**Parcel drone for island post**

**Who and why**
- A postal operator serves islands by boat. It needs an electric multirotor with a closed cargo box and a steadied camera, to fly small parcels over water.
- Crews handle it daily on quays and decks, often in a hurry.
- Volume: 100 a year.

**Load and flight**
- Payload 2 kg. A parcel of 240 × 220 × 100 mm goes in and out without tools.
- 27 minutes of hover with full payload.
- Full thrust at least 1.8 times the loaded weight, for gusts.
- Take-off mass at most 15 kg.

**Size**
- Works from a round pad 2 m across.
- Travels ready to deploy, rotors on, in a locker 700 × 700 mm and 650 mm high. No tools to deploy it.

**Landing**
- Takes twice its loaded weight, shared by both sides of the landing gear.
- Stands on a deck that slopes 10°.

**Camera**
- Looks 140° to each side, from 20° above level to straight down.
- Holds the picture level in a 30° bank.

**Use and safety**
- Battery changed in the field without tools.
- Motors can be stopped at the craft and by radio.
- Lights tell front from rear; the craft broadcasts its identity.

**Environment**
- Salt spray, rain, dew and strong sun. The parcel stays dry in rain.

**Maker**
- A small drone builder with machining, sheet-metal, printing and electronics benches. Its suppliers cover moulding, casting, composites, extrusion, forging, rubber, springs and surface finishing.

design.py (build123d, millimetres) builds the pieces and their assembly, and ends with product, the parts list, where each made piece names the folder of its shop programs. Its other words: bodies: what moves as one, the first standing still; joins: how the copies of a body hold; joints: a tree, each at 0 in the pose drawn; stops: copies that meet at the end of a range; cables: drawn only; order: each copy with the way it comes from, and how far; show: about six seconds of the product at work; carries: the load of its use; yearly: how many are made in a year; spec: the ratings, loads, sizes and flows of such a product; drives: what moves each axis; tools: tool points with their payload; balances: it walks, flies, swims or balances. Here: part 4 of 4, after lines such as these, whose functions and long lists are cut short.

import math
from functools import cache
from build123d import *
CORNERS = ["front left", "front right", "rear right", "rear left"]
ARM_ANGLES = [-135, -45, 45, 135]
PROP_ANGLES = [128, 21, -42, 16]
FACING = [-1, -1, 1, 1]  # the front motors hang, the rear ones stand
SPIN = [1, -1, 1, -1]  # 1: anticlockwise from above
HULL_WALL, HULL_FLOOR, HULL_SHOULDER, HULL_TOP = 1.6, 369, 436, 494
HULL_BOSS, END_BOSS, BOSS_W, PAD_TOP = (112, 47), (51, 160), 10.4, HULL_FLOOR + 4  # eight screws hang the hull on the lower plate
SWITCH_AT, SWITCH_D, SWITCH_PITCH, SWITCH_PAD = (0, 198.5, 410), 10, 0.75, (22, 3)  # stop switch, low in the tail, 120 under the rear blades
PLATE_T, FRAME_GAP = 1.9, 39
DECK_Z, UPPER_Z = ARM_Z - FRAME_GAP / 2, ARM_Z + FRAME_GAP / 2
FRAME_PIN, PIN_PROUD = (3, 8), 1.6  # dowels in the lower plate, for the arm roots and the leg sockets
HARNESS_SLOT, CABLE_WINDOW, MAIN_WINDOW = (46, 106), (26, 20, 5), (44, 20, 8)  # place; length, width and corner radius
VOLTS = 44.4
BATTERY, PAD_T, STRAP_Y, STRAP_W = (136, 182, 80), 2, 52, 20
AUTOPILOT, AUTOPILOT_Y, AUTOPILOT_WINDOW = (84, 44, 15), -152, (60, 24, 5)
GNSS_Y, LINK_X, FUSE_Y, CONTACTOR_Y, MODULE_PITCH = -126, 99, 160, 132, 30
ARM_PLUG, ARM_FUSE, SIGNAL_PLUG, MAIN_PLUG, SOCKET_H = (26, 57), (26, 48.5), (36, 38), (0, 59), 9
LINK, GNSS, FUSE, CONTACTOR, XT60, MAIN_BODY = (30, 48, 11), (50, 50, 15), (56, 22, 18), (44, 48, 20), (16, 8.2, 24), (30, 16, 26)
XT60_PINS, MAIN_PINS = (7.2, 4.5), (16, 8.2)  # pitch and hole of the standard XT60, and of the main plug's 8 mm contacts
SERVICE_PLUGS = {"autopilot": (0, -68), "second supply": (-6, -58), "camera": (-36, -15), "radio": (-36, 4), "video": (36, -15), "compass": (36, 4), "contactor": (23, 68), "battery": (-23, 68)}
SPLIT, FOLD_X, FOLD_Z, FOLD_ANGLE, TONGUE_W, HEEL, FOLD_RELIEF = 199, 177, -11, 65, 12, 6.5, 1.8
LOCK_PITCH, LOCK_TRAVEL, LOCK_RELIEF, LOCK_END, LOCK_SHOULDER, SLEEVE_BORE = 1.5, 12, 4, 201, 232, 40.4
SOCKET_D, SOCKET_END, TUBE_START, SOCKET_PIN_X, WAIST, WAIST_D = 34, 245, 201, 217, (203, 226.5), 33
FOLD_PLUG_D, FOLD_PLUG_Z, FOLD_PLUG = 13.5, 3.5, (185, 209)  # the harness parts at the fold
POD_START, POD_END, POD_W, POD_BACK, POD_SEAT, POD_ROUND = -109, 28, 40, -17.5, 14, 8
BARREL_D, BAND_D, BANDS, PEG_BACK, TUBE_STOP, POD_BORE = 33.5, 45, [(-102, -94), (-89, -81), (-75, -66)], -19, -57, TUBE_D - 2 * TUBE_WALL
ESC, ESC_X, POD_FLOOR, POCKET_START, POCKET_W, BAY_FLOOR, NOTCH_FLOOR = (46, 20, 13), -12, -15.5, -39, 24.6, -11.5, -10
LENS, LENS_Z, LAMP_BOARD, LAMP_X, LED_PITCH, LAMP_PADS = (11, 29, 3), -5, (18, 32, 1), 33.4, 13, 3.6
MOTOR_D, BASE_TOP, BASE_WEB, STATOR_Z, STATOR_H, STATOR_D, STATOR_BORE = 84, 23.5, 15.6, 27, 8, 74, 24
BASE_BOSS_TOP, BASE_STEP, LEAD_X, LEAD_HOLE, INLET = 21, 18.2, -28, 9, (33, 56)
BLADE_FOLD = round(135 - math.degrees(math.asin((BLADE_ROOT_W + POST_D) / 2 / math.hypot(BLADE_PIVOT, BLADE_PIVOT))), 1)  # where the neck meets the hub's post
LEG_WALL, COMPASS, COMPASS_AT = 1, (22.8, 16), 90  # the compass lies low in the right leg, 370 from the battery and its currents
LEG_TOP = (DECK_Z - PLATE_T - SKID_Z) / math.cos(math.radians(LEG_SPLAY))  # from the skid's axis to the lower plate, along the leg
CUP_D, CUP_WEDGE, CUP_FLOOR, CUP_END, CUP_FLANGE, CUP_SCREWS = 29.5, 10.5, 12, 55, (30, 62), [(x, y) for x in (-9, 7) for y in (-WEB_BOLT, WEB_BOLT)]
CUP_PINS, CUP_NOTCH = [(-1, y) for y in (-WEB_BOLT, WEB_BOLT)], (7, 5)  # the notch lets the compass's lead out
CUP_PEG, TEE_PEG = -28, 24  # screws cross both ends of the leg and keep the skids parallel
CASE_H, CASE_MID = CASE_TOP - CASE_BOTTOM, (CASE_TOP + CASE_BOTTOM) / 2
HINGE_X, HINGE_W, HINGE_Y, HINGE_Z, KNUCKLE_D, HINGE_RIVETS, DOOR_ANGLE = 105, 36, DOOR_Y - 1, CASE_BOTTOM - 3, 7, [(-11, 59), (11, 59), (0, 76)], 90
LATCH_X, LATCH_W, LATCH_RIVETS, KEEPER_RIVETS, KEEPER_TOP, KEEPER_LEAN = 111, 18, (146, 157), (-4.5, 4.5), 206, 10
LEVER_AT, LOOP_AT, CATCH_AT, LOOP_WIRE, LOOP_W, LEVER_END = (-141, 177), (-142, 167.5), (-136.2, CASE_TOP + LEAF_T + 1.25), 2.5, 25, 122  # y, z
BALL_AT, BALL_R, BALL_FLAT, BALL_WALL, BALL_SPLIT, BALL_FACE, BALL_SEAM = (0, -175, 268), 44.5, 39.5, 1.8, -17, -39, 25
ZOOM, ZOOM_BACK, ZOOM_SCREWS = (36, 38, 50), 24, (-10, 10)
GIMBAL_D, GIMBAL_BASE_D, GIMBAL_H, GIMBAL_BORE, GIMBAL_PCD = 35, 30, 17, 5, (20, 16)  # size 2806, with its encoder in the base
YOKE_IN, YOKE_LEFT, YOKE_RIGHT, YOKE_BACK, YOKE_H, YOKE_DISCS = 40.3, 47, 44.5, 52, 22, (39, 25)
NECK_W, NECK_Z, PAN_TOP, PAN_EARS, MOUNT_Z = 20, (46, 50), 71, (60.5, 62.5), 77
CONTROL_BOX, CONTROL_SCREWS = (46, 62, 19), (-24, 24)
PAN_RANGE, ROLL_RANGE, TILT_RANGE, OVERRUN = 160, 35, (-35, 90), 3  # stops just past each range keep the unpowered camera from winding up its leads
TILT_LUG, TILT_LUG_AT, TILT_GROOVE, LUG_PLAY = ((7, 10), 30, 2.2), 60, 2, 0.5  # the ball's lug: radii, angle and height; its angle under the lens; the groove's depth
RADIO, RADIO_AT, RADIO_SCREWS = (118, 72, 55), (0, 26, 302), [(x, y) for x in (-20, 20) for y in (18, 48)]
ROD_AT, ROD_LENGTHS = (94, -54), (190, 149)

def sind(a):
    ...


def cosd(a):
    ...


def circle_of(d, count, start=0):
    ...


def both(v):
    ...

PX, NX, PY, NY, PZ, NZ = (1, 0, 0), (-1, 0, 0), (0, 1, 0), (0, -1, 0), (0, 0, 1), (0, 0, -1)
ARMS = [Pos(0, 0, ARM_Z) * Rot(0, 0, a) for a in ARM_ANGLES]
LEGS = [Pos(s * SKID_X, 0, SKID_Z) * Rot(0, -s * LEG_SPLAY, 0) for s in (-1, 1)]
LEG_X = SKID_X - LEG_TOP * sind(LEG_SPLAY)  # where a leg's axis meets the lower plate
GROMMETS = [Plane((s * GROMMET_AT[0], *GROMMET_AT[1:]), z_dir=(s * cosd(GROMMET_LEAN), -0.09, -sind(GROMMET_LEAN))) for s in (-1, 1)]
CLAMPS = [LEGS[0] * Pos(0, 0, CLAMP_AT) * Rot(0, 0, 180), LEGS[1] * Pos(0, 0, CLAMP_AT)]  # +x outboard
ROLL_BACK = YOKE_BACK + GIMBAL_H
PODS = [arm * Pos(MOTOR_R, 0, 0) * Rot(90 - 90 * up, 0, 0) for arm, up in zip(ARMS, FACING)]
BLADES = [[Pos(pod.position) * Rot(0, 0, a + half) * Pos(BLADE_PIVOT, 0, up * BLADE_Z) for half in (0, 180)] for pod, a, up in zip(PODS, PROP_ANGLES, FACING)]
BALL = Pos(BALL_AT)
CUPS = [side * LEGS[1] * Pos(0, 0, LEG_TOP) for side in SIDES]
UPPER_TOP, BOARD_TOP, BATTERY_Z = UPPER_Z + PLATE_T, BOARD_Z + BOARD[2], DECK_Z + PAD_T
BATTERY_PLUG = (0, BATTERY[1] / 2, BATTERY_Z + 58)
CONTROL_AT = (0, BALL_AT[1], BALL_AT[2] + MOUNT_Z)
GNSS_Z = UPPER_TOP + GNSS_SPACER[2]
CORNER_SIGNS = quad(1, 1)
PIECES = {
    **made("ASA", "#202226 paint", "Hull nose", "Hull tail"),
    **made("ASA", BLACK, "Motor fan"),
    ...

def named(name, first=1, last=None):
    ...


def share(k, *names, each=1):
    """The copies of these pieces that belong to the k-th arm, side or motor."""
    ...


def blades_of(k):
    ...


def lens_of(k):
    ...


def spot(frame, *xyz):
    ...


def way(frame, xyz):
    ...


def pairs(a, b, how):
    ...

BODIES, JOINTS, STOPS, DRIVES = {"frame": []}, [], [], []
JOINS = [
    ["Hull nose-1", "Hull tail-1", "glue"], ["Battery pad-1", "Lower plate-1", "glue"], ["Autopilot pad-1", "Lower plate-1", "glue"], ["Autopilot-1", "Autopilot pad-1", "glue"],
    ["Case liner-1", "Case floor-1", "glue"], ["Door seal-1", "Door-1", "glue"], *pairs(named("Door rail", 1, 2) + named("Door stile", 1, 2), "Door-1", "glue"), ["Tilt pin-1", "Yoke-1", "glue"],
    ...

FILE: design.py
for k, corner in enumerate(CORNERS):
    n, arm, rotor, sleeve = k + 1, f"{corner} arm", f"{corner} rotor", f"{corner} sleeve"
    BODIES[arm] = (share(k, "Arm socket", "Sleeve ring", "Fold socket", "Fold plug", "Arm tube", "Socket pin", "Pod body", "Pod peg screw", "Pod cap", "Lamp board", "Speed controller", "Motor base", "Lead grommet",
                         "Preload spring", "Stator", "Winding") + [lens_of(k)] + share(k, "Friction washer", "Cap screw", "Bearing outer ring", each=2) + share(k, "Pod clamp screw", "Motor screw", each=4))
    BODIES[sleeve] = share(k, "Lock sleeve")
    BODIES[rotor] = (share(k, "Bell", "Magnet ring", "Motor shaft", "Bearing spacer", "Bell washer", "Shaft collar", "Shaft screw", "Motor fan", "Prop hub", "Blade clamp")
                     + share(k, "Bearing inner ring", "Blade bush", "Blade washer", "Blade spring", "Blade screw", each=2) + share(k, "Hub screw", each=4))
    JOINS += [[f"{a}-{n}", f"{b}-{n}", how] for a, b, how in (("Arm tube", "Arm socket", "glue"), ("Socket pin", "Arm socket", "press"), ("Fold socket", "Arm socket", "glue"), ("Pivot screw", "Pivot pin", "glue"),
                                                              ("Pod body", "Arm tube", "clamp"), ("Pod cap", "Pod body", "glue"), ("Lamp board", "Pod cap", "glue"), ("Speed controller", "Pod body", "glue"),
                                                              ("Stator", "Motor base", "glue"), ("Magnet ring", "Bell", "glue"), ("Motor shaft", "Bell", "press"), ("Motor fan", "Bell", "glue"),
                                                              ("Shaft screw", "Motor shaft", "glue"), ("Lead grommet", "Motor base", "snap"))]
    JOINS += [[lens_of(k), f"Pod cap-{n}", "glue"], *pairs(share(k, "Friction washer", each=2), f"Arm socket-{n}", "glue")]
    JOINS += [[ring_copy, f"Motor base-{n}", how] for ring_copy, how in zip(share(k, "Bearing outer ring", each=2), ("glue", "press"))]
    JOINS += pairs(share(k, "Bearing inner ring", each=2), f"Motor shaft-{n}", "press")  # push fits, which the shaft's screw clamps through the spacers
    JOINS += pairs(share(k, "Hub screw", each=4), f"Bell-{n}", "glue") + pairs(share(k, "Blade screw", each=2), f"Prop hub-{n}", "glue")
    stowed = {rotor: (ARM_ANGLES[k] + 90 - PROP_ANGLES[k] + 90) % 180 - 90}  # the hub across the arm, and both blades folded back along it
    for j, blade in enumerate(blades_of(k)):
        name = f"{corner} blade {j + 1}"
        BODIES[name] = [blade]
        stowed[name] = (ARM_ANGLES[k] - PROP_ANGLES[k] - stowed[rotor] - 180 * j) % 360 - 180
        JOINTS.append({"name": name, "type": "hinge", "on": rotor, "moves": name, "at": spot(BLADES[k][j], 0, 0, 0), "axis": PZ, "range": both(BLADE_FOLD), "holds_by": [f"Blade spring-{2 * k + j + 1}", blade]})
        STOPS += [{"joint": name, "at": end, "between": [blade, f"Prop hub-{n}"]} for end in both(BLADE_FOLD)]
    unlocked = 360 * LOCK_TRAVEL / LOCK_PITCH
    JOINTS[-2:-2] = [
        {"name": f"{corner} fold", "type": "hinge", "on": "frame", "moves": arm, "at": spot(ARMS[k], FOLD_X, 0, FOLD_Z), "axis": way(ARMS[k], PY), "range": [0, FOLD_ANGLE],
         "after": {sleeve: unlocked, **stowed}, "holds_by": [f"Friction washer-{2 * k + 1}", f"Arm root-{n}"]},
        {"name": sleeve, "type": "screw", "on": arm, "moves": sleeve, "at": spot(ARMS[k], SPLIT, 0, 0), "axis": way(ARMS[k], PX), "pitch": LOCK_PITCH, "range": [0, unlocked], "comes_out": True},
        {"name": rotor, "type": "hinge", "on": arm, "moves": rotor, "at": spot(PODS[k], 0, 0, STATOR_Z), "axis": PZ}]
    STOPS += [{"joint": f"{corner} fold", "at": end, "between": [f"Arm socket-{n}", f"Arm root-{n}"]} for end in (0, FOLD_ANGLE)]
    STOPS.append({"joint": sleeve, "at": 0, "between": [f"Lock sleeve-{n}", f"Arm socket-{n}"]})
    DRIVES.append({"joint": rotor, "by": [f"Stator-{n}", f"Magnet ring-{n}"], "rated": 1.3, "peak": 2.1, "speed": 4150 * 6})  # 0.087 N m an ampere, at 16 and 25 A; 33 N at 2900 rpm, 68 N at 4150

BODIES["camera pan"] = ["Pan arm-1", "Gimbal rotor-1", "Gimbal stator-2", *named("Gimbal screw", 4, 6), *named("Gimbal screw", 10, 12)]
BODIES["camera roll"] = ["Yoke-1", "Gimbal rotor-2", "Gimbal stator-3", "Tilt pin-1", "Tilt bearing inner ring-1", *named("Gimbal screw", 7, 9), *named("Gimbal screw", 13, 15)]
BODIES["camera tilt"] = ["Ball rear-1", "Ball front-1", "Gimbal rotor-3", "Zoom camera-1", "Tilt bearing outer ring-1", *named("Gimbal screw", 16, 20), *named("Ball screw", 1, 4)]
for k, (name, parent, axis, travel) in enumerate((("camera pan", "frame", PZ, both(PAN_RANGE)), ("camera roll", "camera pan", PY, both(ROLL_RANGE)), ("camera tilt", "camera roll", PX, TILT_RANGE))):
    JOINTS.append({"name": name, "type": "hinge", "on": parent, "moves": name, "at": BALL_AT, "axis": axis, "range": travel})
    DRIVES.append({"joint": name, "by": share(k, "Gimbal stator", "Gimbal rotor"), "rated": 0.05, "peak": 0.1, "speed": 90})

LEVER_OPEN, LOOP_OPEN, SIDE_NAMES = 140, 158, ("left", "right")
BODIES["door"] = ["Door-1", "Door seal-1", *named("Door rail", 1, 2), *named("Door stile", 1, 2), *named("Hinge leaf", 1, 2), *named("Latch base", 1, 2), *named("Door rivet", 1, 10)]
JOINTS.append({"name": "door", "type": "hinge", "on": "frame", "moves": "door", "at": [0, HINGE_Y, HINGE_Z], "axis": PX, "range": [0, DOOR_ANGLE],
               "after": {f"{side} {part}": v for side in SIDE_NAMES for part, v in (("lever", LEVER_OPEN), ("loop", LOOP_OPEN))}, "holds_by": ["Latch loop-1", "Latch keeper-1"]})
STOPS.append({"joint": "door", "at": DOOR_ANGLE, "between": ["Hinge leaf-1", "Hinge foot-1"]})
for k, (side, x) in enumerate(zip(SIDE_NAMES, both(LATCH_X))):
    BODIES[f"{side} lever"], BODIES[f"{side} loop"] = share(k, "Latch lever"), share(k, "Latch loop")
    JOINTS += [{"name": f"{side} lever", "type": "hinge", "on": "door", "moves": f"{side} lever", "at": [x, *LEVER_AT], "axis": NX, "range": [0, LEVER_OPEN], "after": {f"{side} loop": LOOP_OPEN}, "holds_by": share(k, "Latch lever", "Latch base")},
               {"name": f"{side} loop", "type": "hinge", "on": f"{side} lever", "moves": f"{side} loop", "at": [x, *LOOP_AT], "axis": PX, "slack": True}]


# ---------------------------------------------------------------- Order of assembly
def put(copies, origin=PZ, travel=30, **more):
    return {"put": copies if isinstance(copies, list) else [copies], "from": list(origin), "travel": travel, **more}


def group(name, first, *steps):
    return {"group": name, "steps": [{"put": [first]}, *steps]}


def arm_steps(k):
    """Motor, pod and arm, each built aside."""
    n = k + 1
    out, inward, up, down = way(PODS[k], PX), way(PODS[k], NX), way(PODS[k], PZ), way(PODS[k], NZ)
    near, far = way(ARMS[k], PY), way(ARMS[k], NY)
    one = lambda name: f"{name}-{n}"
    bearing = lambda j: [f"Bearing outer ring-{2 * k + j}", f"Bearing inner ring-{2 * k + j}"]
    return [
        group(f"rotor {n}", one("Bell"), put(one("Magnet ring"), down), put(one("Motor shaft"), up, 45), put(one("Motor fan"), up), put(one("Bell washer"), down)),
        group(f"motor {n}", one("Motor base"), put(one("Lead grommet"), up), put(bearing(2), up), put([one("Stator"), one("Winding")], up), put(f"@rotor {n}", up, 45),
              put(one("Bearing spacer"), down), put(one("Preload spring"), down), put(bearing(1), down), put(one("Shaft collar"), down), put(one("Shaft screw"), down)),
        group(f"lamp {n}", one("Pod cap"), put(one("Lamp board"), up, 40), put(lens_of(k), out)),
        group(f"pod {n}", one("Pod body"), put(f"@lamp {n}", out, 40), put(share(k, "Cap screw", each=2), up, 45), put(one("Speed controller"), up, 45), put(f"@motor {n}", up), put(share(k, "Motor screw", each=4), down, 50)),
        group(f"socket {n}", one("Arm socket"), put(one("Fold socket"), out, 60), put(one("Fold plug"), inward, 40), put(f"Friction washer-{2 * n - 1}", far, 10), put(f"Friction washer-{2 * n}", near, 10)),
        group(f"arm {n}", one("Arm tube"), put(f"@socket {n}", inward, 60), put(one("Socket pin"), PZ, 45), put(one("Sleeve ring"), in_place="opened"), put(one("Lock sleeve"), out, 320), put(f"@pod {n}", out, 65),
              put(one("Pod peg screw"), down), put(share(k, "Pod clamp screw", each=4), down)),
        put(f"@arm {n}", out, 45), put(one("Pivot pin"), near, 40), put(one("Pivot spring"), far, 15), put(one("Pivot screw"), far, 20)]


def propeller_steps(k):
    twice = lambda name: share(k, name, each=2)
    return [put(copies, way(PODS[k], PZ)) for copies in (share(k, "Prop hub"), share(k, "Hub screw", each=4), twice("Blade bush"), twice("Blade washer"), blades_of(k), twice("Blade spring"), share(k, "Blade clamp"), twice("Blade screw"))]


def leg_steps(k):
    n, down, across, outboard = k + 1, way(LEGS[k], NZ), way(LEGS[k], PX), way(CUPS[k], PX)
    feet = (("Foot-1", "Foot-4"), ("Foot-2", "Foot-3"))[k]
    return [group(f"skid {n}", f"Tee-{n}", put(f"Skid-{n}", NY, 240), put(f"Skid screw-{n}", across, 40), put(feet[0], NY, 40), put(feet[1], PY, 40)),
            put(f"Leg-{n}", down, 55), put([f"Leg peg screw-{n}", f"Pinch screw-{n}"], outboard, 40), *[put("Compass-1", down, 110)] * k,
            put(f"@skid {n}", down, 40), put(f"Tee screw-{n}", outboard, 40), put(f"Pinch screw-{n + 2}", across, 15)]


ORDER = [
    {"put": ["Hull nose-1"]}, put("Hull tail-1", PY), put(named("Canopy insert", 1, 4)), put(named("Insert", 1, 12), PZ, 40),
    put("Arming switch-1", PY), {"put": ["Switch nut-1"], "path": [[0, -30, 0], [0, 0, 110]]}, put("Contactor-1", PZ, 140), put(named("Contactor screw", 1, 2), NZ),
    *[put(f"Grommet-{k + 1}", tuple(seat.z_dir), 10) for k, seat in enumerate(GROMMETS)], put(named("Antenna jack", 1, 2), PZ, 20), put(named("Jack nut", 1, 2), NZ, 12),
    put(named("Radio spacer", 1, 4), NZ), put("Data radio-1", NZ), put(named("Radio screw", 1, 4), PZ, 140),
    group("mount", "Damper plate-1", put(named("Camera standoff", 1, 4)), put("Gimbal controller-1"), put(named("Mount screw", 1, 6), NZ), put(named("Damper", 1, 4), NZ)),
    group("ball", "Ball rear-1", put(share(2, "Gimbal stator", "Gimbal rotor"), NX), put(named("Gimbal screw", 16, 18), PX, 80), put(["Tilt bearing outer ring-1", "Tilt bearing inner ring-1"], PX),
          put("Zoom camera-1", NY, 60), put(named("Gimbal screw", 19, 20), PY), put("Ball front-1", NY), put(named("Ball screw", 1, 4), NY)),
    group("yoke", "Yoke-1", put(share(1, "Gimbal stator", "Gimbal rotor"), PY), put(named("Gimbal screw", 13, 15), NY)),
    group("gimbal", "Pan housing-1", put(share(0, "Gimbal stator", "Gimbal rotor"), NZ), put(named("Gimbal screw", 1, 3)), put("Pan arm-1", NZ), put(named("Gimbal screw", 10, 12), NZ),
          put("@yoke", NY), put(named("Gimbal screw", 4, 6), PY), put("@ball", (0, -cosd(TILT_LUG_AT), -sind(TILT_LUG_AT)), 90), put(named("Gimbal screw", 7, 9), NX), put("Tilt pin-1", PX), put("@mount")),
    put("@gimbal", NZ), put(named("Camera screw", 1, 4), PZ, 40),
    group("lower deck", "Lower plate-1", put(named("Clinch nut", 1, 20), NZ), put(named("Frame pin", 1, 12)), put(named("Harness edging", 1, 5) + ["Main edging-1"]),
          put(named("Frame standoff", 1, 4)), put(named("Standoff screw", 1, 4), NZ), put("Fuse-1"), put(named("Module screw", 1, 2), NZ), put("Autopilot pad-1"), put("Autopilot-1")),
    put("@lower deck", PZ, 70), put(named("Hull screw", 1, 8), PZ, 70),
    *[{"put": [f"Arm root-{k + 1}"], "path": [way(arm, (-55, 0, 0)), [0, 0, 70]]} for k, arm in enumerate(ARMS)], put("Battery pad-1", PZ, 70), put(named("Frame web", 1, 6), PZ, 70),
    group("upper deck", "Upper plate-1", put(named("Plate grommet", 1, 4) + ["Main edging-2"]), put(named("Receiver spacer", 1, 2)), put(["Satellite receiver-1", "Telemetry radio-1", "Control receiver-1"]),
          put(named("Module screw", 3, 6) + named("Receiver screw", 1, 2), NZ, 45)),
    put("@upper deck"), put(named("Root bolt", 1, 16) + named("Web bolt", 1, 4), PZ, 60), put(named("Standoff screw", 5, 8)),
    *[{"put": [f"Leg socket-{k + 1}"], "path": [[0, 0, PIN_PROUD + PLATE_T - FRAME_PIN[1] - 0.2], way(leg, (0, 0, -30))]} for k, leg in enumerate(LEGS)], put(named("Leg socket screw", 1, 8), PZ, 70),
    group("power", "Power board-1", put(named("Arm plug", 1, 4) + ["Main plug-1"])), put("@power", PZ, 130), put(named("Board screw", 1, 4), PZ, 130),
    *[step for k in range(4) for step in arm_steps(k)],
    *leg_steps(0), *leg_steps(1),
    put(["Telemetry antenna-1", "Control antenna-1"], NZ, 15),
    *[put(share(0, f"{side} paddle antenna", f"{side} paddle nut") + share(k, "Stub antenna", "Stub nut"), out, 10) for k, (side, out) in enumerate((("Left", NX), ("Right", PX)))], put("Radio plug-1", NX, 10),
    *[group(f"nut plate {k + 1}", f"Backing plate-{k + 1}", put(share(k, "Case nut", each=2), NZ)) for k in range(2)], group("roof", "Case shell-1", put("@nut plate 1", NZ, 150), put("@nut plate 2", NZ, 150)),
    group("door", "Door-1", put(named("Hinge leaf", 1, 2) + named("Hinge foot", 1, 2), NY, 40), put(named("Latch base", 1, 2) + named("Latch lever", 1, 2) + named("Latch loop", 1, 2), NY), put(named("Door rivet", 1, 10), NY), put(named("Door stile", 1, 2), PY), put(named("Door rail", 1, 2), PY), put("Door seal-1", PY)),
    group("case", "Case floor-1", put(["Case mouth-1", "Case back-1"]), put("@roof", PZ, 150), put(named("Case rivet", 1, 7), NX), put(named("Case rivet", 8, 14), PX), put(named("Case rivet", 15, 16)), put(named("Case rivet", 17, 18), NZ),
          {"put": ["Case liner-1"], "path": [[0, 0, 30], [0, -260, 0]]}, put("Carrier bar-1"), put("Carrier saddle-1", NX, 45), put("Carrier saddle-2", PX, 45), put(named("Case bolt", 1, 4), PZ, 45),
          put("@door", NY, 40), put(named("Fitting rivet", 5, 8), NZ), put(named("Latch keeper", 1, 2), NY), put(named("Fitting rivet", 1, 4))),
    {"put": ["@case"], "path": [[0, 0, -42], [0, -320, 0]]},
    *[step for k, clamp in enumerate(CLAMPS) for step in (put(f"Carrier cap-{k + 1}", way(clamp, PX)), put(share(k, "Carrier screw", each=4), way(clamp, PX)), put(share(k, "Carrier nut", each=4), way(clamp, NX), 8))],
    put(named("Cable tie", 1, 2), in_place="tied"), put("Battery-1", PZ, 70), put(named("Battery strap", 1, 2), in_place="threaded"), put("Battery plug-1", PY, 15), put("Canopy-1", PZ, 50), put(named("Canopy washer", 1, 4)), put(named("Canopy screw", 1, 4)),
    *[step for k in range(4) for step in propeller_steps(k)],
]


# ---------------------------------------------------------------- Cables
RED, DARK, GREY = "#c02020 plastic", "black rubber", "#8a8e94 plastic"
HERE = Location()
SOCKET_TOP, PLUG_TOP, MIDWAY = BOARD_TOP + SOCKET_H, BOARD_TOP + XT60[2], DECK_Z - PLATE_T / 2
AUTOPILOT_TOP, LINK_Z = DECK_Z + PAD_T + AUTOPILOT[2] + 3, UPPER_TOP + 6


def run(body, frame, *rows):
    """Points of a cable on one body: x, y, z and a direction, in the given frame."""
    return [[body, spot(frame, x, y, z), way(frame, Vector(heading).normalized())] for x, y, z, heading in rows]


def mirrored(sx, sy, *rows):
    return run("frame", HERE, *[(sx * x, sy * y, z, (sx * a, sy * b, c)) for x, y, z, (a, b, c) in rows])


def cable(d, finish, *runs):
    return {"d": d, "finish": finish, "through": [point for part in runs for point in part]}


def arm_cables(k):
    """Supply pair and signal lead from the board to the plug at the fold, and on from its socket to the pod; phase leads; lamp lead."""
    (sx, sy), arm = CORNER_SIGNS[k], f"{CORNERS[k]} arm"
    hand, (slot_x, slot_y), socket_x = sx * sy, HARNESS_SLOT, ESC_X - ESC[0] / 2
    leads = []
    for d, finish, (x, y, z), shift, across, rise, seat in ((3.2, RED, (ARM_PLUG[0] - XT60_PINS[0] / 2, ARM_PLUG[1], PLUG_TOP), -4, -3.3, 2, -5), (3.2, DARK, (ARM_PLUG[0] + XT60_PINS[0] / 2, ARM_PLUG[1], PLUG_TOP), 0.5, 3.3, 2, 5),
                                                           (2.5, GREY, (*SIGNAL_PLUG, SOCKET_TOP), 5, 3, 6, 0)):
        leads.append(cable(d, finish, mirrored(sx, sy, (x, y, z, PZ), (slot_x - 10 + shift, 76, 427, (0.2, 1, 0.1)), (slot_x + shift, slot_y, MIDWAY, (0.15, 0.15, 1))),
                           run("frame", ARMS[k], (128 + shift / 2, hand * 19, rise - 4, (1, -1.3 * hand, 0)), (147, hand * across, rise - 5, PX), (167, hand * across, rise + 4, PX)),
                           run(arm, ARMS[k], (FOLD_PLUG[0], hand * across, rise, PX))))
        leads.append(cable(d, finish, run(arm, ARMS[k], (FOLD_PLUG[1], hand * across, rise, PX), (SOCKET_END, hand * across, rise, PX)),
                           run(arm, PODS[k], (TUBE_STOP - 20, hand * FACING[k] * across, FACING[k] * rise, PX), (socket_x, hand * FACING[k] * seat, POD_FLOOR + 9, PX))))
    leads += [cable(2.8, DARK, run(arm, PODS[k], (ESC_X - 11.5, y, POD_FLOOR + 9, PZ), (LEAD_X + dx, dy, POD_SEAT - 2, PZ), (LEAD_X + dx, dy, BASE_WEB + 2, PZ), (LEAD_X + dx + 0.5, dy, STATOR_Z - 3, PZ)))
              for y, (dx, dy) in zip((0, 4, -4), circle_of(3.4, 3))]
    return leads + [cable(1.2, finish, run(arm, PODS[k], (ESC_X + ESC[0] / 2, y, POD_FLOOR + 3.8, PX), (LAMP_X, y * LAMP_PADS / 2, LENS_Z, PX))) for finish, y in ((RED, 1), (DARK, -1))]


def through_hull(side, across, rise):
    """Two points that lead a cable out through a grommet."""
    seat = GROMMETS[side]
    at = seat.origin + Vector(0, across, rise)
    return run("frame", HERE, *[(*(at + seat.z_dir * s), tuple(seat.z_dir)) for s in (-4, 4)])


def to_gimbal(s, swing, y, end):
    """The loop that hangs beside the camera's neck and rises to the back of its controller."""
    return mirrored(s, 1, (swing, y, 378, (-0.05, -0.15, -1)), (swing - 12, y - 18, 330 + (99 - swing) * 1.1, (-0.6, -0.2, -1)), (swing - 38, y - 24, 317 + (99 - swing), (-1, 0, 0.1)),
                    (end + 12, y - 32, 340, (-0.6, -0.3, 1)), (end, CONTROL_AT[1] + CONTROL_BOX[1] / 2, CONTROL_AT[2] + 11, NY))


def from_socket(name, s):
    x, y = SERVICE_PLUGS[name]
    return run("frame", HERE, (x, y, SOCKET_TOP, PZ), (s * 46, y / 2 - 36, 424, (s * 0.5, -1, 0.2)))


def from_autopilot(x):
    back = AUTOPILOT_Y + AUTOPILOT[1] / 2
    return run("frame", HERE, (x, back, DECK_Z + 11, PY), (x, back + 14, MIDWAY - 1, NZ))


def gimbal_lead(turns, across, layer):
    """From the controller down the hollow shafts and along the arms' grooves, past so many axes; each wire keeps its lane in the bundle."""
    def lane(body, side, *rows):
        return run(body, BALL, *[(*(Vector(at) + Vector(side) * across + Vector(side).cross(Vector(heading).normalized()) * layer), heading) for *at, heading in rows])

    parts = [lane("frame", PX, (0, 0, MOUNT_Z, NZ), (0, 0, PAN_TOP, NZ)),
             lane("camera pan", PX, (0, 0, PAN_TOP - GIMBAL_H + 1, NZ), (0, 8, 49.3, PY), (0, 26, 49.4, (0, 1, -0.05)), (0, 52, 36, (0, 1, -0.8)), (0, ROLL_BACK + 2, 22, (0, 1, -1)), (0, ROLL_BACK + 7, 8, NZ), (0, ROLL_BACK, 0, NY)),
             lane("camera roll", PZ, (0, YOKE_BACK + 1.5, 0, NY), (-6, 47.8, 0, NX), (-17, 47.4, 0, (-1, -0.3, 0)), (-32, 35.6, 0, (-1, -1, 0)), (-43.6, 18, 0, (-0.1, -1, 0)), (-43.8, 4.6, 0, NY), (0.6 - YOKE_IN, 0, 0, PX)),
             lane("camera tilt", PZ, (GIMBAL_H - YOKE_IN, 0, 0, PX), (-ZOOM[0] / 2, 0, 0, PX))]
    return cable(0.8, DARK, *parts[:turns + 1])


# Rails: 44.4 V from the pack, through its 150 A plug, the 125 A fuse, the 200 A contactor and the 150 A main plug to the power board, on 8 AWG: 32 A in loaded hover, 100 A at peak.
#        The contactor's auxiliary outlet stays on. It and the main rail, each through a diode, feed three regulators on the board, each behind its own fuse:
#        12 V, 2 A from U1: gimbal controller, camera, data radio.  5 V, 2 A from U2, and again from U3: the autopilot's two supply inputs, which feed the receivers too.
# Rotors: a 40 A speed controller in each pod, behind its own 40 A fuse, on an XT60, a 14 AWG pair (25 A at peak) and the 45 A plug at the fold, with 16 AWG phase leads; no brake or encoder.
#        Its signal lead carries only the throttle, with a pull-down. Its own 5 V outlet feeds the lamp.
#        From the board to the fold the three leads share a braided sleeve, and their bow gives the 17 of slack that folding takes
# Camera motors and their encoders: the gimbal controller's three drivers, a motor lead and an encoder lead each; zoom camera: a supply and a video lead.
# Sensors: the pack's data pins (cell voltages, temperature) and the compass are on the autopilot's CAN bus; the contactor gives it the current, and a divider the drives' voltage.
# Stop: the arming switch opens the contactor, which takes the supply off all four speed controllers. Its two poles lie in parallel, so one bad contact stops no rotor in flight.
#        The contactor closes only with the autopilot's enable line too, so a switch that was left on starts nothing when the pack is plugged in.
PLUG_FACE, MAIN_FACE, MAIN_Z = BATTERY_PLUG[1] + 20, MAIN_PLUG[1] + MAIN_BODY[1] / 2, BOARD_TOP + MAIN_BODY[2] - 8
CONTACTOR_FACE, CONTACTOR_TOP = CONTACTOR_Y - CONTACTOR[1] / 2, PAD_TOP + CONTACTOR[2]
CABLES = [
    cable(6, RED, run("frame", HERE, (-6, PLUG_FACE, BATTERY_PLUG[2], PY), (-14, 150, 501, (-0.15, 0.8, -0.6)), (-18, FUSE_Y + 4, DECK_Z + FUSE[2], NZ))),
    cable(6, RED, run("frame", HERE, (14, FUSE_Y - FUSE[1] / 2, DECK_Z + 10, NY), (12, 128, 435, NZ), (12, 128, CONTACTOR_TOP, NZ))),
    cable(6, RED, run("frame", HERE, (MAIN_PINS[0] / 2, CONTACTOR_FACE, CONTACTOR_TOP - 6, NY), (MAIN_PINS[0] / 2, MAIN_FACE, MAIN_Z, NY))),
    cable(6, DARK, run("frame", HERE, (6, PLUG_FACE, BATTERY_PLUG[2], PY), (4, 135, 483, NZ), (-3, 133, 440, NZ), (-MAIN_PINS[0] / 2, MAIN_FACE, MAIN_Z, NY))),
    cable(2.5, GREY, run("frame", HERE, (0, PLUG_FACE, BATTERY_PLUG[2] - 4, PY), (-6, 129, 484, NZ), (-14, 132, MIDWAY, NZ), (-20, 92, 418, NY), (*SERVICE_PLUGS["battery"], SOCKET_TOP, NZ))),
    cable(2.5, GREY, run("frame", HERE, (0, SWITCH_AT[1] - 19, SWITCH_AT[2], NY), (0, CONTACTOR_Y + 16, CONTACTOR_TOP, NZ))),
    cable(3, GREY, run("frame", HERE, (17, CONTACTOR_FACE, CONTACTOR_TOP - 6, NY), (21, 82, 404, (0.1, -1, 0.3)), (*SERVICE_PLUGS["contactor"], SOCKET_TOP, NZ))),
    *[lead for k in range(4) for lead in arm_cables(k)],
    cable(4, GREY, from_autopilot(0), run("frame", HERE, (0, -88, 418, PY), (*SERVICE_PLUGS["autopilot"], SOCKET_TOP, NZ))),
    cable(2.5, RED, from_autopilot(-6), run("frame", HERE, (-6, -84, 421, PY), (*SERVICE_PLUGS["second supply"], SOCKET_TOP, NZ))),
    cable(2, GREY, run("frame", LEGS[1], (0, 0, COMPASS_AT + COMPASS[1], PZ), (0, 4, LEG_TOP / 2, PZ), (0, 4, LEG_TOP + CUP_PEG, PZ), (-1, 1.5, LEG_TOP - CUP_FLOOR, PZ)),
          run("frame", HERE, (LEG_X - 8, 0, DECK_Z - PLATE_T - CUP_NOTCH[1] / 2, NX), (72, 0, 442, (-1, 0, -0.2)), (*SERVICE_PLUGS["compass"], SOCKET_TOP, NZ))),
    cable(2.5, GREY, run("frame", HERE, (30, AUTOPILOT_Y - 11, AUTOPILOT_TOP, PZ), (16, -160, 494, (-0.6, 0.4, 1)), (0, GNSS_Y - 18, GNSS_Z, PZ))),
    *[cable(2.5, GREY, mirrored(s, 1, (30, AUTOPILOT_Y + 11, AUTOPILOT_TOP, PZ), (40, -126, 478, (0.4, 1, 0.1)), (HARNESS_SLOT[0], -HARNESS_SLOT[1] - 2, UPPER_Z + 1, (0.2, 0.3, 1)), (72, -96, 497, (1, 0.8, 0)), (82, -60, 496, (0.1, 1, 0)), (88, -LINK[1] / 2, LINK_Z, PY))) for s in (-1, 1)],
    *[cable(2.5, DARK, mirrored(s, 1, (LINK_X, -LINK[1] / 2, LINK_Z, NY), (ROD_AT[0] + 1.5, -42, LINK_Z + 1, NY), (*ROD_AT, UPPER_Z - 3, NZ), (*ROD_AT, HULL_SHOULDER + 12, NZ))) for s in (-1, 1)],
    cable(5, DARK, from_socket("camera", -1), through_hull(0, -1.8, 0), to_gimbal(-1, 99, -88, 12)),
    cable(3, DARK, from_socket("radio", -1), through_hull(0, 2.8, 0), run("frame", HERE, (-89, -68, 406, (0.1, 0, -1)), (-79, -50, 374, (0.1, 1, -0.9)), (-76, 0, 352, (0, 1, -0.6)), (-RADIO[0] / 2 - 17, RADIO_AT[1] - 13, RADIO_AT[2] + 32.5, NZ))),
    cable(4, DARK, from_socket("video", 1), through_hull(1, 2.4, 0), to_gimbal(1, 91, -84, 16)),
    cable(3.5, DARK, from_autopilot(7), run("frame", HERE, (36, -92, 428, (1, 0.7, 0))), through_hull(1, -2, -1), to_gimbal(1, 86, -90, 9)),
    cable(1.5, RED, from_autopilot(10.5), run("frame", HERE, (36, -92, 433, (1, 0.7, 0))), through_hull(1, -1, 2.8), to_gimbal(1, 81, -87, 3)),
    *[cable(0.8, DARK, run("frame", BALL, (x, 3, MOUNT_Z, NZ), (x, 2.4, PAN_TOP, NZ))) for x in both(0.7)],
    *[gimbal_lead(axes, across, layer) for axes, layer in ((1, 1), (2, 0), (3, -1)) for across in both(0.7)],
]


def latches(lever, loop, seconds):
    return {"move": {f"{side} {part}": v for side in SIDE_NAMES for part, v in (("lever", lever), ("loop", loop))}, "seconds": seconds}


def flying(turns, pan, roll, tilt, seconds):
    return {"move": {**{f"{corner} rotor": 360 * turns * s for corner, s in zip(CORNERS, SPIN)}, "camera pan": pan, "camera roll": roll, "camera tilt": tilt}, "seconds": seconds, "steady": True}


def behind_hook(lever):
    """The loop's angle on the lever at which its bar rides up behind the keeper's hook."""
    crank, loop = Vector(LOOP_AT) - Vector(LEVER_AT), Vector(CATCH_AT) - Vector(LOOP_AT)
    gap = CATCH_AT[0] + lever / 70 - LEVER_AT[0] - crank.rotate(Axis.Z, -lever).X
    return round(lever + math.degrees(math.asin(loop.X / loop.length) - math.asin(gap / loop.length)), 1)


UNLATCH = [(lever, behind_hook(lever)) for lever in range(35, LEVER_OPEN + 1, 35)]
SHOW = [
    *[latches(*step, 0.15) for step in UNLATCH], latches(LEVER_OPEN, LOOP_OPEN, 0.1), {"move": {"door": DOOR_ANGLE}, "seconds": 0.7}, {"move": {"door": 0}, "seconds": 0.7},
    *[latches(*step, 0.12) for step in UNLATCH[::-1] + [(0, 0)]], {"light": True, "seconds": 0.1},
    flying(2, -80, -15, 20, 1.1), flying(5, 80, 15, 45, 1.3), flying(8, 0, 0, 85, 1.1),
]

product = {
    "name": "CT-HV-5D-4 postal quadcopter",
    "yearly": 100,
    "pieces": PIECES,
    "bodies": BODIES,
    "joins": JOINS,
    "joints": JOINTS,
    "stops": STOPS,
    "drives": DRIVES,
    "tools": [{"on": "Case floor-1", "at": [0, 0, CASE_MID], "payload_kg": 2}],
    "carries": [{"on": ["Case floor-1"], "newtons": 20}],
    "balances": True,
    "cables": CABLES,
    "order": ORDER,
    "show": SHOW,
    "spec": {"grams": 10000, "volts": VOLTS, "watts": 1500, "run_hours": 0.45,  # estimates: the mass with battery and without parcel, the power in loaded hover
             "loads": [{"on": f"Motor base-{k + 1}", "newtons": 68, "way": PZ, "at": spot(pod, 0, 0, STATOR_Z)} for k, pod in enumerate(PODS)]},  # full thrust
}
